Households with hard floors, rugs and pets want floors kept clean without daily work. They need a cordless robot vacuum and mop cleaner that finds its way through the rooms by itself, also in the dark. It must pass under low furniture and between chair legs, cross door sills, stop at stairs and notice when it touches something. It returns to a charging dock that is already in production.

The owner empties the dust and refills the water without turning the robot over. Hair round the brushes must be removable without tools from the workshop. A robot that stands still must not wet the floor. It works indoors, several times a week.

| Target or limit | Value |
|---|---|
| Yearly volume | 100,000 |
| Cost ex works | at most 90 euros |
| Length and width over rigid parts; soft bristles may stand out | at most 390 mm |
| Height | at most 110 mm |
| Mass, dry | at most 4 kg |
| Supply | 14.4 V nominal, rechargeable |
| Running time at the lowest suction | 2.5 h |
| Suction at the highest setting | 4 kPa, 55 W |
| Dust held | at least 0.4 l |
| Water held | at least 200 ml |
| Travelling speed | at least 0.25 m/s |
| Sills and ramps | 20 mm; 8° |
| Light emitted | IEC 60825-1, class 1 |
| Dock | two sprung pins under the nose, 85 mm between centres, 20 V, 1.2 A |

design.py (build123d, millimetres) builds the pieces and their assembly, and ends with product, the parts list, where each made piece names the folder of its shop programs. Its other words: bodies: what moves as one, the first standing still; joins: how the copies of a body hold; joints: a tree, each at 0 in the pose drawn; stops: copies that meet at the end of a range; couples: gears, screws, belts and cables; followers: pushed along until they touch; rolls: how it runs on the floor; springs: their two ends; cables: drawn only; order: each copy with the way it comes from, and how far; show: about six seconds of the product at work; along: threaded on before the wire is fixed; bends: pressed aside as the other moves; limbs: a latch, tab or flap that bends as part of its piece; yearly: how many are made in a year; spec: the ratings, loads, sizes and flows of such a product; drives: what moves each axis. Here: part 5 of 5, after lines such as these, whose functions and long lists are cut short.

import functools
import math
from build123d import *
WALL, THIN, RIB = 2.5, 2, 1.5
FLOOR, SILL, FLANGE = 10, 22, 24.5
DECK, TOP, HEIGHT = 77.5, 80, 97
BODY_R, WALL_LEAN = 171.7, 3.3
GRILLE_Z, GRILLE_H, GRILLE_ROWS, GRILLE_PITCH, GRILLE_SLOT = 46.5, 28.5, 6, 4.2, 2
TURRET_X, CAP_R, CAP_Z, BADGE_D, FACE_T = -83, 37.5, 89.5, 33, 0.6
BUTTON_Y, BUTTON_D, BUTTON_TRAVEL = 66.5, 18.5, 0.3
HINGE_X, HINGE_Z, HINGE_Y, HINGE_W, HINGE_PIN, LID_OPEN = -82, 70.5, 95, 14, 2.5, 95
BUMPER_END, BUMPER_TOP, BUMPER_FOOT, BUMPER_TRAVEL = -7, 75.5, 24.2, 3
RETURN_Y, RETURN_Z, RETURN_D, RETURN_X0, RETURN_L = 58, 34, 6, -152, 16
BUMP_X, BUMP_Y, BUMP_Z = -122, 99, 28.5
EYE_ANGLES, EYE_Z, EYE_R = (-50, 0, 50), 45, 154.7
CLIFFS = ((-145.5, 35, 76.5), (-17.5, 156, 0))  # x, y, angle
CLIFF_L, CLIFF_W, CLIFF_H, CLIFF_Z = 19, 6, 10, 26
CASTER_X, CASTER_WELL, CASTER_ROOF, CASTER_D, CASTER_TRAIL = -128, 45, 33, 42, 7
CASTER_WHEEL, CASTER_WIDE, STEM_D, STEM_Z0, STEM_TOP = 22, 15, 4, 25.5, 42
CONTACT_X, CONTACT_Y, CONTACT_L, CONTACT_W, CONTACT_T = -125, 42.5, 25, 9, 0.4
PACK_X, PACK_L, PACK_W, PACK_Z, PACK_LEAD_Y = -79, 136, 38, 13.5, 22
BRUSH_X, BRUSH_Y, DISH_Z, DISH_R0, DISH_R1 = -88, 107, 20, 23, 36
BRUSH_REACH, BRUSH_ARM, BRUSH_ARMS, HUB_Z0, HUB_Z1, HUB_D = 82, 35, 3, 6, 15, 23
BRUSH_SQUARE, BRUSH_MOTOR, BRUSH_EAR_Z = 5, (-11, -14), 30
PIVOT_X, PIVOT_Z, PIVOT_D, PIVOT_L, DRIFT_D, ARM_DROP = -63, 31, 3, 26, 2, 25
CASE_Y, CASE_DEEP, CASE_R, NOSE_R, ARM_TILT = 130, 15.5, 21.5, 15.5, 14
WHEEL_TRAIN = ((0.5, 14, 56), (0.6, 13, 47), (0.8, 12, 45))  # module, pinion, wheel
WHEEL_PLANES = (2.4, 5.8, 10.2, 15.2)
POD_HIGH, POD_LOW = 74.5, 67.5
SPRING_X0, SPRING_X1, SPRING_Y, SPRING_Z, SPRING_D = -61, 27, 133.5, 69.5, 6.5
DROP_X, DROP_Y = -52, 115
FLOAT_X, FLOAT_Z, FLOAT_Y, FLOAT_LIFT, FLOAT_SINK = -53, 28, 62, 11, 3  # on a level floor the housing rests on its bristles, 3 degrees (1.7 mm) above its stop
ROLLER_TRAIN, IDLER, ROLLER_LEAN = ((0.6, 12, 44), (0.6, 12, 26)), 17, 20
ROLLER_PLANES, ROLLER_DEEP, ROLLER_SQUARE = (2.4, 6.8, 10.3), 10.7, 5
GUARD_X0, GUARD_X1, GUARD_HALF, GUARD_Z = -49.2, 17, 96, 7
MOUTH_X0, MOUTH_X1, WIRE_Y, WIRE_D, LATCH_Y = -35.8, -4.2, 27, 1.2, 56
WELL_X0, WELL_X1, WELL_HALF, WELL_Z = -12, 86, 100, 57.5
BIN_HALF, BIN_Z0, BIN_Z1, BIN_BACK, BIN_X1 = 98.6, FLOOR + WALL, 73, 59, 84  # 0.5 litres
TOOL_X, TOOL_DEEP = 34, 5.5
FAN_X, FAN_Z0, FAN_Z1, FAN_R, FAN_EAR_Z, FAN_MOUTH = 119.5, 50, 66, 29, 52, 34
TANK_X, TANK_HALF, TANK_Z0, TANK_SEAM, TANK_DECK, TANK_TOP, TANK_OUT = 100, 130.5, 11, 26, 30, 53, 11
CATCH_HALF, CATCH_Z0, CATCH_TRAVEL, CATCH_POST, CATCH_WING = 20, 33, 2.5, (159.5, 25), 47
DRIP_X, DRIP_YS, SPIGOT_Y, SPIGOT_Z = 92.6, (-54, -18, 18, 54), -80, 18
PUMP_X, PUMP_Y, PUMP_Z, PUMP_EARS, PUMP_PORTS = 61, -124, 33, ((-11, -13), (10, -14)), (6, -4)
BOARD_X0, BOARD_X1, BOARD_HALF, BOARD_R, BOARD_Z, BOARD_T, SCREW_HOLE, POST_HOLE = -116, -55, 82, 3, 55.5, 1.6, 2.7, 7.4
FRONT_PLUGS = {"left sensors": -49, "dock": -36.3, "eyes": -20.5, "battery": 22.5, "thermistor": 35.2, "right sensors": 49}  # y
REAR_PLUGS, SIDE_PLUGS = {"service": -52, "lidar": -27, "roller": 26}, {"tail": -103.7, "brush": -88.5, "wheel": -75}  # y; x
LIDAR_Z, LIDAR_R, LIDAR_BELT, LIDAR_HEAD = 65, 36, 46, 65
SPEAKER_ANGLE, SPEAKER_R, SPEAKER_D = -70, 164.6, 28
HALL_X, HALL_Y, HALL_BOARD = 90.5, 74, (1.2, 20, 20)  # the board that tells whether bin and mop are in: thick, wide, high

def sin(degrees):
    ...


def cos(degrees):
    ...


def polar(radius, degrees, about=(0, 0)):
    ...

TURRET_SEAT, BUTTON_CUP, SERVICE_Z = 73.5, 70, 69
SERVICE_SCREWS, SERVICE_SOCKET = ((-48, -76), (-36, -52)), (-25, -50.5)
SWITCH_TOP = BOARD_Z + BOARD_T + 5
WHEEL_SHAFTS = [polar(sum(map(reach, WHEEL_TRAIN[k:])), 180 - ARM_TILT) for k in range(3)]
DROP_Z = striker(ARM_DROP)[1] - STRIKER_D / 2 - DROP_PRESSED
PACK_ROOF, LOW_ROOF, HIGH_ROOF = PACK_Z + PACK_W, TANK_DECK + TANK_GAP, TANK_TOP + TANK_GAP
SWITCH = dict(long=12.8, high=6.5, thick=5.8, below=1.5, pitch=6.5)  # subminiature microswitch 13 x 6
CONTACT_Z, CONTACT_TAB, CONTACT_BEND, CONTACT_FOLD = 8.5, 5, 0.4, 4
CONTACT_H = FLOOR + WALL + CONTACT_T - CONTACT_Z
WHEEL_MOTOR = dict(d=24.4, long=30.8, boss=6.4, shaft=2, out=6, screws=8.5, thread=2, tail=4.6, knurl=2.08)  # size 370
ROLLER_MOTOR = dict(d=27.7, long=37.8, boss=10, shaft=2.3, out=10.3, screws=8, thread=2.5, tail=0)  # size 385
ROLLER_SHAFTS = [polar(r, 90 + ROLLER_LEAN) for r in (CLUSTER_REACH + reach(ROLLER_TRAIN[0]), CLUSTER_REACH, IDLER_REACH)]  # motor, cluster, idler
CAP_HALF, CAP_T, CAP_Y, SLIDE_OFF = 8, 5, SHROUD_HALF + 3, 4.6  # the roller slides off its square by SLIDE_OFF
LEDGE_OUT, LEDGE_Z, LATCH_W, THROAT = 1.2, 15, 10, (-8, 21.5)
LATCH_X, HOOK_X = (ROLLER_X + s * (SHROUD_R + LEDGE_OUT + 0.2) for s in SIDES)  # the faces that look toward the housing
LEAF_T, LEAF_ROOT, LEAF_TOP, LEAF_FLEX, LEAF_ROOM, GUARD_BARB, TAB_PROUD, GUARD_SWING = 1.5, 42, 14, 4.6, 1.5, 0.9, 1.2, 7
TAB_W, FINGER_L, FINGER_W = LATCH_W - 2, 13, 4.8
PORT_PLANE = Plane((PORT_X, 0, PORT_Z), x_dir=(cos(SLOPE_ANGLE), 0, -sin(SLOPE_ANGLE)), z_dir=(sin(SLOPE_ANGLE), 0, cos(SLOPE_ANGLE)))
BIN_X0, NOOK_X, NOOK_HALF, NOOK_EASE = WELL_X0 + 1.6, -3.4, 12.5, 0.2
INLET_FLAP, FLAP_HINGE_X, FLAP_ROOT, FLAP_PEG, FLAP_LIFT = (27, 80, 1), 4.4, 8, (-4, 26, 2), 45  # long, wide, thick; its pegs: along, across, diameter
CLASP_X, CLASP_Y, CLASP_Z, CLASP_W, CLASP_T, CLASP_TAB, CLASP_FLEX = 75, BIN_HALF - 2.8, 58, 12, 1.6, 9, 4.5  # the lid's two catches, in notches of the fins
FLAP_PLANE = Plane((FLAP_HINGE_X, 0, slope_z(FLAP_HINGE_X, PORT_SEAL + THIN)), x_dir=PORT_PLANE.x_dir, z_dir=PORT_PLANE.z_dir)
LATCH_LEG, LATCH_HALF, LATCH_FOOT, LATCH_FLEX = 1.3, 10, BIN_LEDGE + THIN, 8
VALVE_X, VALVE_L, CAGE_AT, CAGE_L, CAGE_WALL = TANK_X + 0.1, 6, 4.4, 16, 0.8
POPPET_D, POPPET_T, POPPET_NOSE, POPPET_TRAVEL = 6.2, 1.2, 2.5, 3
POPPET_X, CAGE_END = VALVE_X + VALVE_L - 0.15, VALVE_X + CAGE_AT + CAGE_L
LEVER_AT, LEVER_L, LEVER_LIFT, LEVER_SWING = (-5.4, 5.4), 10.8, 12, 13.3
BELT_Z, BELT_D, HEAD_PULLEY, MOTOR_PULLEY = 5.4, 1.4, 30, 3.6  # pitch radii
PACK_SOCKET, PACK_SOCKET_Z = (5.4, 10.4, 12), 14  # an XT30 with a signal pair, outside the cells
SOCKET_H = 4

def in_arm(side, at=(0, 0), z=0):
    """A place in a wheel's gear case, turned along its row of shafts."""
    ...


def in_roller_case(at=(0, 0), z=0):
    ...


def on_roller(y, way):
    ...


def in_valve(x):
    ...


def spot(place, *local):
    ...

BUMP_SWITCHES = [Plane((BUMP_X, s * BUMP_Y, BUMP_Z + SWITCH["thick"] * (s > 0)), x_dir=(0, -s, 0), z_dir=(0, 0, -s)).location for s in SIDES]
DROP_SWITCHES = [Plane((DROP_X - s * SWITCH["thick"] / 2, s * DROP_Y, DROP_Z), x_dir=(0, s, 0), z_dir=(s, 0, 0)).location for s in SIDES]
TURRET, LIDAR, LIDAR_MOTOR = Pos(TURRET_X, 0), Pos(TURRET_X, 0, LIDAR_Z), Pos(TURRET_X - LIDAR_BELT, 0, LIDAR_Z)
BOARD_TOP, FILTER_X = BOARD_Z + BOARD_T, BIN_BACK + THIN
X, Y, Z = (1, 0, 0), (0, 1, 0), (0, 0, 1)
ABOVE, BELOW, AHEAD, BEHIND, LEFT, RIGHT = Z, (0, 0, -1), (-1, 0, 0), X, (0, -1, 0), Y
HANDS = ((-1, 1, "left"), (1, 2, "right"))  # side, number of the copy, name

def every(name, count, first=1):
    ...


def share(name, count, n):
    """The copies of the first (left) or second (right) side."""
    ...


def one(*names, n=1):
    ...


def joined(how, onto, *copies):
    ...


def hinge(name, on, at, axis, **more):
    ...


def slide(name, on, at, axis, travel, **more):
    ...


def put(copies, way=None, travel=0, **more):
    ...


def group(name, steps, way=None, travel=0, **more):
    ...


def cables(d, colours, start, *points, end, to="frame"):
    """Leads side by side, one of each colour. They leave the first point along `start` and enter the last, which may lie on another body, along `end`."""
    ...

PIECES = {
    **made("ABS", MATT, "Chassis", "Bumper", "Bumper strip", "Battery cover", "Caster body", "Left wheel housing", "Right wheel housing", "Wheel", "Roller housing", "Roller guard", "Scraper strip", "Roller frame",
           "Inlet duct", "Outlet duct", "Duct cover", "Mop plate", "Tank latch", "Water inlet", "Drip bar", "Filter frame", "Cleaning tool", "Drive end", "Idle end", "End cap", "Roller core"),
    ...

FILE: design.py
BODIES = {
    "frame": ["Chassis-1"],
    "lid": ["Lid-1", *every("Hinge arm", 2), *every("Hinge pin", 2)],
    "bumper": one("Bumper", "Bumper window", "Bumper strip") + every("Strip screw", 6),
    "caster": one("Caster body", "Caster stem", "Caster clip", "Caster pin"),
    "caster wheel": ["Caster wheel-1"],
    "roller housing": one("Roller housing", "Counterweight", "Roller case", "Roller cover", "Roller motor", "Cluster pin", "Idler pin", "Drive bearing outer", "Idle bearing outer", "End cap", "Roller guard", "Scraper", "Scraper strip")
                      + [c for name in ("Float pin", "Weight screw", "Roller case screw", "Roller cover screw", "Roller motor screw", "Guard wire") for c in every(name, 2)] + every("Scraper screw", 3),
    "roller": one("Roller core", "Drive end", "Idle end", "Idle pin", "Idle bearing inner", "Drive bearing inner", "Roller gear") + every("Bristle strip", 2) + every("Blade strip", 2),
    "idler": one("Idler", "Idler bush"),
    "roller cluster": ["Roller cluster-1"],
    "roller rotor": one("Roller motor shaft", "Roller pinion"),
    "bin": one("Bin", "Bin lid", "Bin latch", "Bin flap", "Inlet flap", "Bin magnet", "Filter frame", "Prefilter", "HEPA filter", "HEPA rim", "Bin seal", "Cleaning tool", "Tool bristles") + every("Tool magnet", 2),
    "tank": one("Tank top", "Tank bottom", "Filler plug", "Tank valve", "Valve spring", "Strainer", "Mop plate", "Mop pad", "Pad hem") + every("Tank magnet", 3) + every("Mop magnet", 4)
            + [c for name in ("Latch washer", "Latch screw", "Latch spring", "Hook tape") for c in every(name, 2)],
    "tank valve": ["Valve poppet-1"],
    "tank latch": ["Tank latch-1"],
    "fan": ["Impeller-1"],
    "pump": ["Pump rotor-1"],
    "lidar": ["Lidar head-1"],
    "lidar motor": ["Lidar pulley-1"],
}

JOINS = [
    *joined("snap", "Top shell-1", "Front panel-1"), *joined("press", "Top shell-1", "Port cap-1"),
    *joined("glue", "Lid-1", *every("Hinge arm", 2)), *joined("glue", "Turret guard-1", "Cap face-1", "Cap disc-1"), *joined("glue", "Bumper-1", "Bumper window-1"),
    *joined("press", "Chassis-1", *every("Arm shaft", 2)), *joined("weld", "Chassis-1", "Drip bar-1"),
    *joined("glue", "Chassis-1", *every("Bump switch", 2), *every("Drop switch", 2), *every("Cliff sensor", 4), *every("Infrared eye", 3), "Speaker-1", "Hall board-1"),  # a bead of hot-melt, which peels off for repair
    *joined("glue", "Battery cover-1", *every("Battery pad", 2)),
    *joined("stake", "Chassis-1", *every("Charging contact", 2)),
    *joined("press", "Caster body-1", "Caster stem-1", "Caster pin-1"), *joined("snap", "Caster stem-1", "Caster clip-1"),
    *joined("press", "Roller housing-1", *every("Float pin", 2)), *joined("snap", "Roller housing-1", "Roller guard-1"), *joined("glue", "Roller guard-1", *every("Guard wire", 2)),
    *joined("press", "Roller case-1", "Cluster pin-1", "Idler pin-1"), *joined("glue", "Roller case-1", "Drive bearing outer-1"),
    *joined("press", "Idler-1", "Idler bush-1"), *joined("press", "Roller gear-1", "Drive bearing inner-1"), *joined("press", "Roller motor shaft-1", "Roller pinion-1"),
    *joined("glue", "Roller core-1", "Drive end-1", "Idle end-1", *every("Bristle strip", 2), *every("Blade strip", 2)),
    *joined("press", "Idle pin-1", "Idle end-1", "Idle bearing inner-1"), *joined("press", "End cap-1", "Idle bearing outer-1"), *joined("press", "Roller frame-1", "Roller duct-1"),
    *joined("press", "Bin-1", "Bin seal-1", "Bin flap-1"), *joined("press", "Bin lid-1", "Bin seal-1"), *joined("press", "Filter frame-1", "HEPA rim-1"), *joined("glue", "Bin-1", "Bin latch-1", "Inlet flap-1"),
    *joined("snap", "Bin-1", "Bin lid-1"), *joined("glue", "Filter frame-1", "Bin magnet-1"),
    *joined("glue", "Bin lid-1", "Tool magnet-1"), *joined("glue", "Cleaning tool-1", "Tool bristles-1", "Tool magnet-2"), *joined("magnet", "Tool magnet-1", "Tool magnet-2"),
    *joined("glue", "Inlet duct-1", "Bin gasket-1", "Fan seal-1"), *joined("weld", "Outlet duct-1", "Duct cover-1"), *joined("glue", "Outlet duct-1", "Muffler-1"),
    *joined("weld", "Tank top-1", "Tank bottom-1"), *joined("snap", "Tank top-1", "Filler plug-1"), *joined("press", "Tank bottom-1", "Tank valve-1"), *joined("press", "Tank valve-1", "Strainer-1"),
    *joined("glue", "Tank bottom-1", *every("Tank magnet", 3)), *joined("glue", "Mop plate-1", *every("Mop magnet", 4), *every("Hook tape", 2)),
    *[[upper, lower, "magnet"] for upper, lower in zip(every("Tank magnet", 3), every("Mop magnet", 3))],
    *joined("sew", "Mop pad-1", *every("Hook tape", 2)),  # the pad's loops cling to the hooks, and it peels off for washing
    *joined("sew", "Mop pad-1", "Pad hem-1"), *joined("press", "Pump-1", "Suction hose-1", "Drip hose-1"), *joined("press", "Water inlet-1", "Suction hose-1"), *joined("press", "Drip bar-1", "Drip hose-1"),
    *joined("solder", "Main board-1", *every("Key switch", 2)),
]

JOINTS = [
    hinge("lid", "frame", (HINGE_X, 0, HINGE_Z), LEFT, range=[0, LID_OPEN], holds_by="hand"),  # open, it leans past centre on its stops
    slide("bumper", "frame", (-BODY_R, 0, RETURN_Z), X, [0, BUMPER_TRAVEL]),  # it can also skew in its slots, so that a knock on one side works one switch
    hinge("caster", "frame", (CASTER_X, 0, CASTER_ROOF), Z),  # stem and thrust face are greased, with a PTFE grease for plastics
    hinge("caster wheel", "caster", (CASTER_X + CASTER_TRAIL, 0, CASTER_WHEEL / 2), LEFT),
    hinge("roller housing", "frame", (FLOAT_X, 0, FLOAT_Z), LEFT, range=[-FLOAT_SINK, FLOAT_LIFT], holds_by="load", lifted=True),
    hinge("roller", "roller housing", spot(on_roller(0, 1)), LEFT),
    *[hinge(name, "roller housing", spot(in_roller_case(at, ROLLER_PLANES[1])), LEFT) for name, at in zip(("roller rotor", "roller cluster", "idler"), ROLLER_SHAFTS)],
    slide("bin", "frame", (TOOL_X, 0, BIN_Z0), Z, [0, 70], comes_out=True, holds_by="hand", after={"lid": LID_OPEN, "bin latch": LATCH_FLEX}),  # its latch holds it in; a hand lifts it out
    slide("tank", "frame", (TANK_X + TANK_OUT, 0, TANK_DECK), X, [-TANK_OUT, 70], comes_out=True, after={"tank latch": CATCH_TRAVEL}),
    slide("tank latch", "tank", (CATCH_POST[0] + TANK_OUT, 0, CATCH_WING), BELOW, [0, CATCH_TRAVEL]),
    slide("tank valve", "tank", spot(in_valve(POPPET_X)), X, [0, POPPET_TRAVEL]),
    hinge("fan", "frame", (FAN_X, 0, FAN_Z1), BELOW),
    hinge("pump", "frame", (PUMP_X, PUMP_Y, PUMP_Z + 6), Z),
    hinge("lidar", "frame", spot(LIDAR, 0, 0, BELT_Z), Z),
    hinge("lidar motor", "frame", spot(LIDAR_MOTOR, 0, 0, BELT_Z), Z),
]

STOPS = [
    {"joint": "lid", "at": 0, "between": ["Lid-1", "Top shell-1"]},
    {"joint": "lid", "at": LID_OPEN, "between": ["Hinge arm-1", "Hinge clamp-1"]},
    *[{"joint": "bumper", "at": at, "between": ["Bumper strip-1", "Chassis-1"]} for at in (0, BUMPER_TRAVEL)],
    {"joint": "roller housing", "at": -FLOAT_SINK, "between": ["Roller housing-1", "Chassis-1"]},
    {"joint": "roller housing", "at": FLOAT_LIFT, "between": ["Roller housing-1", "Roller frame-1"]},
    {"joint": "bin", "at": 0, "between": ["Bin-1", "Chassis-1"]},
    {"joint": "tank", "at": -TANK_OUT, "between": ["Tank top-1", "Chassis-1"]},
    {"joint": "tank latch", "at": 0, "between": ["Tank latch-1", "Latch washer-1"]},
    {"joint": "tank latch", "at": CATCH_TRAVEL, "between": ["Tank latch-1", "Tank top-1"]},
    {"joint": "tank valve", "at": 0, "between": ["Valve poppet-1", "Tank valve-1"]},
    {"joint": "tank valve", "at": POPPET_TRAVEL, "between": ["Valve poppet-1", "Strainer-1"]},
]

COUPLES = [
    {"follows": "idler", "drive": "roller", "ratio": -ROLLER_TRAIN[1][2] / IDLER, "between": ["Idler-1", "Roller gear-1"]},
    {"follows": "roller cluster", "drive": "idler", "ratio": -IDLER / ROLLER_TRAIN[1][1], "between": ["Roller cluster-1", "Idler-1"]},
    {"follows": "roller rotor", "drive": "roller cluster", "ratio": -ROLLER_TRAIN[0][2] / ROLLER_TRAIN[0][1], "between": ["Roller pinion-1", "Roller cluster-1"]},
    {"follows": "lidar motor", "drive": "lidar", "between": ["Lidar pulley-1", "Lidar head-1"], "belt": "Lidar belt-1"},
]

DRIVES = [
    {"joint": "roller", "by": one("Roller motor", "Roller motor shaft"), "rated": 0.055, "peak": 0.16, "speed": 7800},
    {"joint": "fan", "by": one("Fan", "Impeller"), "rated": 0.0125, "peak": 0.022, "speed": 180000},  # 39 W at the shaft; 75 m/s at the blades' tips, which 4 kPa asks for
    {"joint": "pump", "by": one("Pump", "Pump rotor"), "rated": 0.02, "peak": 0.06, "speed": 360},
    {"joint": "lidar", "by": one("Lidar motor", "Lidar pulley"), "rated": 0.006, "peak": 0.03, "speed": 1800},
]

LIMBS = [
    {"name": "bin latch", "of": "Bin latch-1", "box": [[WELL_X0 - 2, -12, LATCH_FOOT + 2], [BIN_X0 + 3, 12, DECK]], "at": [BIN_X0 + 0.4, 0, LATCH_FOOT + 2], "axis": Y, "range": [0, LATCH_FLEX]},
    {"name": "inlet flap", "of": "Inlet flap-1", "box": [[0, -INLET_FLAP[1], -1], [INLET_FLAP[0] + 1, INLET_FLAP[1], 2]], "at": list(spot(FLAP_PLANE.location, 0, 0, INLET_FLAP[2] / 2)), "axis": LEFT, "range": [0, FLAP_LIFT]},
]

FOLLOWERS = [{"joint": "tank valve", "between": ["Valve poppet-1", "Water inlet-1"], "toward": -1}]
SPRINGS = [{"copy": "Valve spring-1", "from": ["tank valve", list(spot(in_valve(POPPET_X + POPPET_T)))], "to": ["tank", list(spot(in_valve(CAGE_END - CAGE_WALL)))]}]
BENDS = [["Roller duct-1", "Roller housing-1"], ["Roller duct-1", "Roller guard-1"]]

for s, n, hand in HANDS:
    Hand, arm, lever_root = hand.title(), f"{hand} arm", (*LEVER_AT, SWITCH["thick"] / 2)
    case, train = f"{Hand} gear case-1", [f"{hand} {name}" for name in ("rotor", "first gear", "second gear", "wheel")]
    BODIES.update({
        arm: [case, f"{Hand} gear cover-1", *one("Wheel motor", "Encoder", n=n), *share("Axle bush", 2, n), *share("Gear case screw", 3, n), *share("Wheel motor screw", 2, n), *share("Gear pin", 2, n)],
        train[0]: one("Wheel motor shaft", "Wheel pinion", "Encoder magnet", n=n), train[1]: one("First gear", n=n), train[2]: one("Second gear", n=n),
        train[3]: one("Wheel axle", "Wheel", "Tyre", "Axle gear", n=n),
        f"{hand} brush": [f"{Hand} brush shaft-1", f"{Hand} side brush-1", *share("Tuft", BRUSH_ARMS, n)],
        f"{hand} key": one("Button", "Key plunger", n=n), f"{hand} bump lever": one("Bump lever", n=n), f"{hand} drop lever": one("Drop lever", n=n),
    })
    JOINS += [
        *joined("press", case, *share("Axle bush", 2, n), *share("Gear pin", 2, n)), *joined("press", f"Wheel motor shaft-{n}", *one("Wheel pinion", "Encoder magnet", n=n)), *joined("solder", f"Wheel motor-{n}", f"Encoder-{n}"),
        *joined("press", f"Wheel axle-{n}", *one("Wheel", "Axle gear", n=n)), *joined("overmould", f"Wheel-{n}", f"Tyre-{n}"), *joined("press", f"Hinge arm-{n}", f"Hinge pin-{n}"), *joined("press", f"Key plunger-{n}", f"Button-{n}"),
        *joined("press", f"{Hand} brush shaft-1", f"{Hand} side brush-1"), *[[f"{Hand} side brush-1", copy, "overmould"] for copy in share("Tuft", BRUSH_ARMS, n)],
    ]
    JOINTS += [
        hinge(arm, "frame", (PIVOT_X, s * (CASE_Y + CASE_DEEP / 2), PIVOT_Z), Y, range=[0, ARM_DROP], lifted=True),
        *[hinge(name, arm, spot(in_arm(s, at, z)), LEFT) for name, at, z in zip(train, WHEEL_SHAFTS + [(0, 0)], (0, *WHEEL_PLANES[1:3], 0))],
        hinge(f"{hand} brush", "frame", (BRUSH_X, s * BRUSH_Y, DISH_Z), (0, 0, s)),
        slide(f"{hand} key", "frame", (TURRET_X, s * BUTTON_Y, SWITCH_TOP), BELOW, [0, BUTTON_TRAVEL], holds_by="hand"),  # the switch's own dome brings it back
        hinge(f"{hand} bump lever", "frame", spot(BUMP_SWITCHES[n - 1], *lever_root), (0, 0, s), range=[0, LEVER_SWING]),
        hinge(f"{hand} drop lever", "frame", spot(DROP_SWITCHES[n - 1], *lever_root), (-s, 0, 0), range=[0, LEVER_SWING]),
    ]
    STOPS += [{"joint": arm, "at": 0, "between": [case, f"{Hand} wheel housing-1"]}, {"joint": arm, "at": ARM_DROP, "between": [case, "Chassis-1"]}]
    gears = one("Wheel pinion", "First gear", "Second gear", "Axle gear", n=n)
    COUPLES += [{"follows": train[k], "drive": train[k + 1], "ratio": -WHEEL_TRAIN[k][2] / WHEEL_TRAIN[k][1], "between": gears[k:k + 2]} for k in (2, 1, 0)]
    DRIVES += [{"joint": train[3], "by": one("Wheel motor", "Wheel motor shaft", n=n), "rated": 0.15, "peak": 0.6, "speed": 520},
               {"joint": f"{hand} brush", "by": one(f"{Hand} brush motor", f"{Hand} brush shaft"), "rated": 0.03, "peak": 0.12, "speed": 780}]
    FOLLOWERS += [{"joint": f"{hand} bump lever", "between": [f"Bump lever-{n}", "Bumper-1"], "toward": -1}, {"joint": f"{hand} drop lever", "between": [f"Drop lever-{n}", case], "toward": -1}]
    leaf, leg = sorted((s * (LEAF_ROOT + 0.2), s * (LATCH_Y + TAB_W / 2 + 0.5))), sorted((s * (CLASP_Y - CLASP_T - 0.5), s * BIN_HALF))
    LIMBS += [{"name": f"{hand} guard latch", "of": "Roller guard-1", "box": [[LATCH_X - LEAF_T - 0.3, leaf[0], GUARD_Z - TAB_PROUD - 1], [LATCH_X + GUARD_BARB + 0.1, leaf[1], LEDGE_Z + 3]],
               "at": [LATCH_X - LEAF_T / 2, s * LEAF_ROOT, GUARD_Z + THIN], "axis": (0, 0, s), "range": [0, LEAF_FLEX]},
              {"name": f"{hand} bin clasp", "of": "Bin lid-1", "box": [[CLASP_X - CLASP_W, leg[0], CLASP_Z - CLASP_TAB - 1], [CLASP_X + CLASP_W, leg[1], BIN_Z1 - 0.5]],
               "at": [CLASP_X, s * (CLASP_Y - CLASP_T / 2), BIN_Z1 - 0.5], "axis": (-s, 0, 0), "range": [0, CLASP_FLEX]}]
    post = (CATCH_POST[0] + TANK_OUT, s * CATCH_POST[1])
    SPRINGS += [{"copy": f"Arm spring-{n}", "from": [arm, [SPRING_X0, s * SPRING_Y, SPRING_Z]], "to": ["frame", [SPRING_X1, s * SPRING_Y, SPRING_Z]]},
                {"copy": f"Bumper spring-{n}", "from": ["bumper", [RETURN_X0, s * RETURN_Y, RETURN_Z]], "to": ["frame", [RETURN_X0 + RETURN_L, s * RETURN_Y, RETURN_Z]]},
                {"copy": f"Latch spring-{n}", "from": ["tank", [*post, TANK_DECK]], "to": ["tank latch", [*post, CATCH_WING - THIN]]}]


def arm_steps(s, n, hand):
    inboard, outboard, Hand = (0, -s, 0), (0, s, 0), hand.title()
    wheel = [put(f"Wheel-{n}"), put(f"Tyre-{n}", in_place="poured"), put(f"Wheel axle-{n}", inboard, 45)]
    return group(f"{hand} drive", [
        put(f"{Hand} gear case-1"), put(f"Axle bush-{2 * n - 1}", inboard, 10), put(f"Axle bush-{2 * n}", outboard, 15), put(share("Gear pin", 2, n), outboard, 20),
        put(one("Wheel motor", "Wheel motor shaft", n=n), inboard, 15), put(share("Wheel motor screw", 2, n), outboard, 22), put(f"Wheel pinion-{n}", outboard, 20),
        put(f"Encoder-{n}", inboard, 10), put(f"Encoder magnet-{n}", inboard, 10), put(f"First gear-{n}", outboard, 20), put(f"Second gear-{n}", outboard, 20),
        *group(f"{hand} wheel", wheel, inboard, 30), put(f"Axle gear-{n}", outboard, 15), put(f"{Hand} gear cover-1", outboard, 10), put(share("Gear case screw", 3, n), outboard, 12),
    ], ABOVE, 80) + [put(f"Arm shaft-{n}", outboard, 30), put(f"{Hand} wheel housing-1", ABOVE, 50), put(f"Arm spring-{n}", ABOVE, 15)]


def brush_steps(n, hand):
    return group(f"{hand} side brush", [put(f"{hand.title()} side brush-1"), put(share("Tuft", BRUSH_ARMS, n), in_place="poured")], BELOW, 20)  # the tufts lie in the mould, and the hub is shot round them


PORT_WAY = tuple(PORT_PLANE.z_dir)
ORDER = [
    put("Chassis-1"), put("Drip bar-1", ABOVE, 60), put(every("Charging contact", 2), BELOW, 15),
    *group("caster", [put("Caster body-1"), put("Caster stem-1", ABOVE, 15), put("Caster wheel-1", BELOW, 30), put("Caster pin-1", RIGHT, 30)], BELOW, 45), put("Caster clip-1", AHEAD, 10),
    put(every("Nose weight", 2), ABOVE, 50), put(every("Nose screw", 4), ABOVE, 40),
    put(every("Cliff sensor", 4), ABOVE, 30), put(every("Infrared eye", 3), ABOVE, 20), put("Speaker-1", ABOVE, 40), put("Hall board-1", ABOVE, 50),
    *[put(one(f"{kind} switch", f"{kind} lever", n=n), ABOVE, 30) for kind in ("Bump", "Drop") for n in (1, 2)],
    *[put(one(f"{Hand} brush motor", f"{Hand} brush shaft"), ABOVE, 50) for Hand in ("Left", "Right")], put(every("Brush motor screw", 4), ABOVE, 30),
    *group("roller drive", [
        put("Roller housing-1"), put("Float pin-1", LEFT, 15), put("Float pin-2", RIGHT, 15), put("Counterweight-1", ABOVE, 15), put(every("Weight screw", 2), ABOVE, 20),
        *group("roller gearbox", [
            put("Roller case-1"), put(one("Drive bearing outer", "Drive bearing inner"), LEFT, 10), put(one("Cluster pin", "Idler pin"), RIGHT, 16), put(one("Roller motor", "Roller motor shaft"), LEFT, 15),
            put(every("Roller motor screw", 2), RIGHT, 16), put("Roller gear-1", RIGHT, 18), *group("idler", [put("Idler-1"), put("Idler bush-1", RIGHT, 6)], RIGHT, 12),
            put("Roller pinion-1", RIGHT, 10), put("Roller cluster-1", RIGHT, 14),
            put("Roller cover-1", RIGHT, 6), put(every("Roller cover screw", 2), RIGHT, 10)], RIGHT, 45),
        put(every("Roller case screw", 2), RIGHT, 20)], ABOVE, 60),
    put("Roller frame-1", ABOVE, 60), put(every("Frame screw", 2), ABOVE, 35), put("Roller duct-1", PORT_WAY, 30),
    *[step for hand in HANDS for step in arm_steps(*hand)], put(every("Wheel housing screw", 6), ABOVE, 45),
    put("Water inlet-1", ABOVE, 50), put("Inlet screw-1", ABOVE, 45), put(one("Pump", "Pump rotor"), ABOVE, 50), put(every("Pump screw", 2), ABOVE, 35),
    put(one("Suction hose", "Drip hose"), in_place="threaded"),  # each is bent and pushed onto its two barbs
    *group("inlet duct", [put("Inlet duct-1"), put("Bin gasket-1", AHEAD, 10), put("Fan seal-1", ABOVE, 15)], ABOVE, 40), put("Inlet duct screw-1", ABOVE, 25),
    *group("outlet duct", [put("Outlet duct-1"), put("Muffler-1", ABOVE, 45)], ABOVE, 50), put(every("Outlet duct screw", 2), ABOVE, 45),
    *group("fan", [put(one("Fan", "Impeller")), put(every("Fan grommet", 3), ABOVE, 10), put(every("Fan sleeve", 3), ABOVE, 10)], ABOVE, 30),
    put(every("Fan washer", 3), ABOVE, 20), put(every("Fan screw", 3), ABOVE, 20), put("Duct cover-1", ABOVE, 10),
    *group("main board", [put("Main board-1"), *[put(one("Key switch", "Key plunger", n=n), ABOVE, 10) for n in (1, 2)]], ABOVE, 20), put("Board shield-1", ABOVE, 15), put(every("Board screw", 4), ABOVE, 20),
    *group("lidar", [put(one("Lidar base", "Lidar head", "Lidar motor", "Lidar pulley")), put("Lidar belt-1", in_place="wound")], ABOVE, 30), put(every("Lidar screw", 4), ABOVE, 30),  # the belt is stretched over its pulleys
    *group("top", [put("Top shell-1"), put("Service board-1", BELOW, 25), put(every("Service screw", 2), BELOW, 20), put("Port cap-1", ABOVE, 8),
                   *group("turret", [put("Turret guard-1"), put(one("Cap face", "Cap disc"), ABOVE, 5)], ABOVE, 12), put(every("Turret screw", 2), ABOVE, 25)], ABOVE, 80),
    put(every("Shell screw", 6), BELOW, 60), put(every("Bumper spring", 2), AHEAD, 30),
    *group("bumper", [put("Bumper-1"), put("Bumper window-1", AHEAD, 40)], AHEAD, 190), put("Bumper strip-1", BELOW, 30), put(every("Strip screw", 6), BELOW, 20),
    put("Battery-1", BELOW, 50), *group("battery cover", [put("Battery cover-1"), put(every("Battery pad", 2), ABOVE, 8)], BELOW, 15), put(every("Battery screw", 4), BELOW, 15),
    *group("bin", [put("Bin-1"), put("Bin flap-1", LEFT, 8), put("Bin latch-1", ABOVE, 25), put("Inlet flap-1", ABOVE, 45), put("Prefilter-1", BEHIND, 20),
                   *group("filter", [put("Filter frame-1"), put("Bin magnet-1", BEHIND, 6), put(one("HEPA filter", "HEPA rim"), AHEAD, 24)], BEHIND, 20),
                   *group("bin lid", [put("Bin lid-1"), put("Bin seal-1", BELOW, 12), put("Tool magnet-1", ABOVE, 12)], ABOVE, 28),
                   *group("tool", [put("Cleaning tool-1"), put("Tool bristles-1", RIGHT, 10), put("Tool magnet-2", BELOW, 6)], ABOVE, 12)], ABOVE, 80),
    put(every("Button", 2), ABOVE, 25),
    *group("lid", [put("Lid-1"), put(every("Hinge arm", 2), BELOW, 10), put("Hinge pin-1", LEFT, 25), put("Hinge pin-2", RIGHT, 25)], ABOVE, 50),
    put(every("Hinge clamp", 2), ABOVE, 15), put(every("Clamp screw", 4), ABOVE, 15), put("Front panel-1", ABOVE, 30),
    *group("roller", [put("Roller core-1"), put(every("Bristle strip", 2) + every("Blade strip", 2), in_place="wound"), put("Drive end-1", RIGHT, 12), put("Idle end-1", LEFT, 12), put("Idle pin-1", LEFT, 18),
                      *group("end cap", [put("End cap-1"), put(one("Idle bearing outer", "Idle bearing inner"), RIGHT, 6)], LEFT, 8)], path=[[0, -SLIDE_OFF, 0], [0, 0, -45]]),
    *group("guard", [put("Roller guard-1"), put(every("Guard wire", 2), BELOW, 10), put("Scraper-1", BELOW, 12), put("Scraper strip-1", BELOW, 12), put(every("Scraper screw", 3), BELOW, 12)],
           path=[[2, 0, -0.3], [0, 0, -25]], turn={"at": [HOOK_X - GUARD_BARB, 0, LEDGE_Z], "axis": LEFT, "angle": GUARD_SWING}),
    *[step for _, n, hand in HANDS for step in brush_steps(n, hand)],
    *group("tank", [put("Tank bottom-1"), *group("valve", [put("Strainer-1"), put("Valve spring-1", AHEAD, 20), put("Valve poppet-1", AHEAD, 20)], ABOVE, 20), put("Tank valve-1", AHEAD, 10),
                    put(every("Tank magnet", 3), BELOW, 10), put("Tank top-1", ABOVE, 10), put("Filler plug-1", ABOVE, 10), put(every("Latch spring", 2), ABOVE, 25),
                    put("Tank latch-1", ABOVE, 25), put(every("Latch washer", 2), ABOVE, 12), put(every("Latch screw", 2), ABOVE, 16),
                    *group("mop", [put("Mop plate-1"), put(every("Mop magnet", 4), ABOVE, 8), put(every("Hook tape", 2), BELOW, 6), *group("pad", [put("Mop pad-1"), put("Pad hem-1", AHEAD, 12)], BELOW, 6)], BELOW, 10)], BEHIND, 160),
]

# Supply: the battery gives 14.4 V (12 to 16.8): 1.9 A on the lowest suction, 5.8 A on the highest, 9.6 A if all peaks meet. Its 16 AWG lead, XT30 plugs (15 A) and the board's 12 A fuse
# bring that to the main switch Q1, and on to VSYS. The left key turns Q1 on and the controller holds it; off, the robot draws 0.04 mA.
# The dock's 20 V, 1.2 A reach the charger U1 (16.8 V, 1 A, by itself) through the two contacts. Dock or VSYS feed a step-down converter, 5 V, 2 A; a regulator makes 3.3 V, 0.3 A.
#   wheel motors     VSYS, 0.25 A, 1 A limit    full bridges U6, U7                      wheel cables, which also carry the encoders (3.3 V, A, B)
#   roller motor     VSYS, 0.7 A, 2 A limit     switch Q9, with a shunt                  roller cable
#   side brushes     VSYS, 0.15 A, 0.6 A peak   switches Q7, Q8, each with shunt and PTC brush cables
#   fan              VSYS, 0.6 A, 3.8 A limit   its own driver (PWM, FG)                 tail harness, two wires a pole
#   pump             5 V, 0.2 A                 switch Q11                               tail harness
#   loudspeaker      5 V, 0.3 A                 amplifier U8                             tail harness
#   computer A1      5 V, 0.5 A                 on the board                             service cable (USB, keys)
#   lidar            5 V, 0.4 A, through Q5     serial input of A1, motor switch Q10     lidar cable
#   cliff sensors, infrared eyes, Hall board: 3.3 V through Q6; these, the bump and the drop switches are inputs of the controller U4. Each wire has a contact of its own.
# The two keys stop every drive; so do the drop switches, and a controller that hangs or is reset lets Q1 go. The drives need no brakes.
PLUG_Z, ROOF_Z = BOARD_TOP + 2.4, POD_LOW + 2.2


def front_plug(name, aside=0):
    return BOARD_X0, FRONT_PLUGS[name] + aside, PLUG_Z


def rear_plug(name):
    return BOARD_X1, REAR_PLUGS[name], PLUG_Z


def side_plug(name, side, aside=0):
    return SIDE_PLUGS[name] + aside, side * BOARD_HALF, PLUG_Z


def contact_tab(side):
    return CONTACT_X, side * (CONTACT_Y - CONTACT_L / 2 + CONTACT_FOLD - 1), CONTACT_Z + CONTACT_H


def pack_socket(aside):
    return PACK_X - (PACK_W + PACK_SOCKET[0]) / 2, PACK_LEAD_Y + aside, PACK_ROOF - PACK_W + PACK_SOCKET_Z + PACK_SOCKET[2]


def eye_socket(angle):
    return *polar(-EYE_R, angle), EYE_Z + 6 + SOCKET_H


def past_wheel(side):
    """The way from the board's front corner round a wheel housing."""
    return [(x, side * y, z) for x, y, z in ((-106, 104, 60.5), (-98, 124, 63), (-82, 139, ROOF_Z), (-55, 151.5, ROOF_Z), (-38, 157, ROOF_Z - 1.2), (-20, 159.5, ROOF_Z - 1), (-1, 157.3, ROOF_Z), (14, 147, ROOF_Z))]


TAIL_FORK, XT30_DEEP = (38, -142, ROOF_Z), 7  # the battery's plug goes that far into its socket
POWER, SENSED, SWITCHED = "red black", "red black white blue", "white black"
CABLES = [
    # the battery's lead has a loop, so that the pack can be drawn out of its bay and unplugged
    *cables(2.3, POWER, ABOVE, pack_socket(-2), (-103.5, 15, 48.5), (-104, -6, 49), (-112, -14, 49), (-120, -6, 49), (-123, 10, 49), (-133, 21, 52), (-127, 23, PLUG_Z - 0.5), (BOARD_X0 + XT30_DEEP, FRONT_PLUGS["battery"], PLUG_Z), end=X),
    *cables(0.8, SWITCHED, ABOVE, pack_socket(3), (-102.5, 23, 49), (-105, 12, 53), (-105, -7, 53), (-110, -12, 53), (-114, -6, 53), (-114, 14, 53), (-123, 29, 53), (-124, 35, 57.5), front_plug("thermistor"), end=X),
    *cables(1.2, "red", ABOVE, contact_tab(-1), (-123.5, -31, 17.5), (-119, -26.5, 22), (-117.5, -25.5, 33), (-123, -26, 46), (-126, -33, 56), front_plug("dock", -1), end=X),
    *cables(1.2, "black", ABOVE, contact_tab(1), (-123.5, 31, 17.5), (-119, 26.5, 22), (-116, 24.5, 33), (-114, 13, 39), (-114, -12, 40), (-125, -23, 46), (-128, -31, 56), front_plug("dock", 1), end=X),
    *cables(0.8, SENSED + " yellow", ABOVE, eye_socket(0), (-151, -8, 61), (-138, -19, 61), front_plug("eyes"), end=X),
    *cables(0.8, SENSED + " yellow", ABOVE, eye_socket(50), (-102, -113, 60), (-112, -103, 57), (-135, -83, 55), (-140, -50, 57), (-130, -28, 61), front_plug("eyes", -6.25), end=X),
    *cables(0.8, SENSED + " yellow", ABOVE, eye_socket(-50), (-102, 113, 60), (-112, 103, 57), (-135, 83, 55), (-145, 35, 56), (-145.5, 0, 57), (-134, -15, PLUG_Z), front_plug("eyes", 6.25), end=X),
    *cables(1.4, POWER, X, rear_plug("roller"), (-39, 29, 59), spot(in_roller_case(ROLLER_SHAFTS[0]), 0, 0, -ROLLER_MOTOR["long"]), end=Y, to="roller housing"),
    *cables(0.8, SENSED + " yellow", X, rear_plug("lidar"), (-45, -24, 62), (-38, -10, 67), (-40, -1, LIDAR_Z + 5), (TURRET_X + LIDAR_R, 0, LIDAR_Z + 5), end=AHEAD),
    # the service lead has a loop of 150 mm, so that it is plugged in while the shell is held above the chassis
    *cables(0.8, SENSED + " yellow green", X, rear_plug("service"), (-42, -45, 64), (-33, -20, 65), (-33, 18, 67), (-26, 26, 67), (-19, 18, 67), (-19, -20, 65), (-22, -38, 60), (-25, -47, 58.5), (*SERVICE_SOCKET, SERVICE_Z - SOCKET_H), end=ABOVE),
    *cables(4, "black", LEFT, side_plug("tail", -1), *past_wheel(-1), TAIL_FORK, end=X),
    *cables(1.4, "red red black black white blue", X, TAIL_FORK, (70, -134, ROOF_Z), (110, -97, 66), (134, -62, 66), (147, -28, ROOF_Z), (149, -12, ROOF_Z), (FAN_X + 18.5, -6, FAN_Z1 + 3.6), end=AHEAD),
    *cables(1, POWER, X, TAIL_FORK, (53, -139, 68), (PUMP_X, PUMP_Y - 6, PUMP_Z + 33), end=RIGHT),
    *cables(1, POWER, X, TAIL_FORK, (50, -142, 63), (52, -143, 50), (*polar(SPEAKER_R - 5, SPEAKER_ANGLE), GRILLE_Z), end=(cos(SPEAKER_ANGLE), sin(SPEAKER_ANGLE), 0)),
    *cables(0.8, SENSED, RIGHT, side_plug("tail", 1), *past_wheel(1), (36, 142, ROOF_Z), (44.5, 130.5, ROOF_Z), (47.5, 112, 60), (56, 105.5, 45), (70, 104.5, 38), (86, 104.5, 36), (92, 98, 37), (93, 81, 39),
            (HALL_X + 2.6, HALL_Y, FLOOR + WALL + HALL_BOARD[2]), end=BELOW),
]
for s, n, hand in HANDS:
    out, sensors = (0, s, 0), f"{hand} sensors"
    (front_x, front_y, _), (side_x, side_y, _) = CLIFFS
    cliff_top = CLIFF_Z + CLIFF_H + SOCKET_H
    CABLES += [
        *cables(0.8, SENSED + " yellow green", out, side_plug("wheel", s, 2), (-73.7, s * 85, 58), (-73.5, s * 86.2, 54), (-71, s * 85, 46), (-64.5, s * 87.2, 45), spot(in_arm(s, WHEEL_SHAFTS[0]), -8.8, 0, -WHEEL_MOTOR["long"] - 4.4), end=out, to=f"{hand} arm"),
        *cables(0.8, SWITCHED, out, side_plug("wheel", s, -6), (-80.8, s * 85, 58.2), (-80, s * 86.3, 54.5), (-76, s * 87, 40), (-62, s * 95, 33.5), (DROP_X, s * 103.6, 31.3), (DROP_X, s * 107.3, DROP_Z + 1),
                (DROP_X, s * (DROP_Y - 5.6), DROP_Z - 5), end=(0, s * sin(35), -cos(35))),
        *cables(1, POWER, out, side_plug("brush", s), (-93, s * 90, 59.5), (-100, s * 93, 58), (BRUSH_X + BRUSH_MOTOR[0] - 5, s * (BRUSH_Y + BRUSH_MOTOR[1]), DISH_Z + WALL + 29), end=BELOW),
        *cables(0.8, SENSED, ABOVE, (front_x, s * front_y, cliff_top), (-139, s * 40, 53), front_plug(sensors, -3.75 * s), end=X),
        *cables(0.8, SWITCHED, X, (BUMP_X + 5, s * (BUMP_Y - 5.1), BUMP_Z + 2.9), (-113.5, s * 93, 33), (-113, s * 90.5, 38), (-122, s * 86, 45), (-135, s * 76, 50), (-133, s * 57, 56), front_plug(sensors, 5 * s), end=X),
        *cables(0.8, SENSED, ABOVE, (side_x, s * side_y, cliff_top), (-20, s * 161, 55), (-34, s * 160.5, 66), (-56, s * 153.5, ROOF_Z - 1), (-72, s * 146, ROOF_Z), (-92, s * 136, 65), (-113, s * 108, 62), (-136, s * 72, 60), (-132, s * 52, PLUG_Z),
                front_plug(sensors, 1.25 * s), end=X),
    ]

product = {
    "name": "Robot vacuum and mop",
    "yearly": 100000,
    "pieces": PIECES, "bodies": BODIES, "joins": JOINS, "joints": JOINTS, "stops": STOPS, "couples": COUPLES, "followers": FOLLOWERS, "springs": SPRINGS, "bends": BENDS, "drives": DRIVES, "cables": CABLES, "order": ORDER,
    "limbs": LIMBS,
    "rolls": {"along": [-1, 0, 0], "wheels": [["left wheel", "Tyre-1"], ["right wheel", "Tyre-2"], ["caster wheel", "Caster wheel-1"]]},
    "show": [
        {"move": {"tank latch": CATCH_TRAVEL}, "seconds": 0.1},
        {"move": {"tank": -TANK_OUT}, "seconds": 0.4},
        {"move": {"tank latch": 0}, "seconds": 0.1},
        {"move": {"roll": 260, "left brush": 720, "right brush": 720, "roller": 1440, "lidar": 1080, "fan": 2880, "pump": 360}, "seconds": 2.6, "steady": True},
        {"move": {"bumper": BUMPER_TRAVEL}, "seconds": 0.3},
        {"move": {"bumper": 0, "roll": 200}, "seconds": 0.7},
        {"move": {"lid": LID_OPEN}, "seconds": 1},
        {"move": {"bin latch": LATCH_FLEX}, "seconds": 0.2},
        {"move": {"bin": 70}, "seconds": 1},
    ],
    "spec": {"size": [None, 350, HEIGHT], "grams": 3400, "volts": 14.4, "watts": 55, "run_hours": 2.5,
             "flows": [{"of": "air", "bar": 0.04, "in": [MOUTH_X1 - 1, 0, GUARD_Z], "out": [*polar(BODY_R - 7, 68), GRILLE_Z], "open": {"inlet flap": FLAP_LIFT}, "bore": 10},
                       {"of": "water", "bar": 0.1, "in": [TANK_X + TANK_OUT + 14, 0, SPIGOT_Z], "out": [DRIP_X, DRIP_YS[1], FLOOR + 0.5], "open": {"tank": -TANK_OUT, "tank valve": POPPET_NOSE}, "bore": 1}]},
}
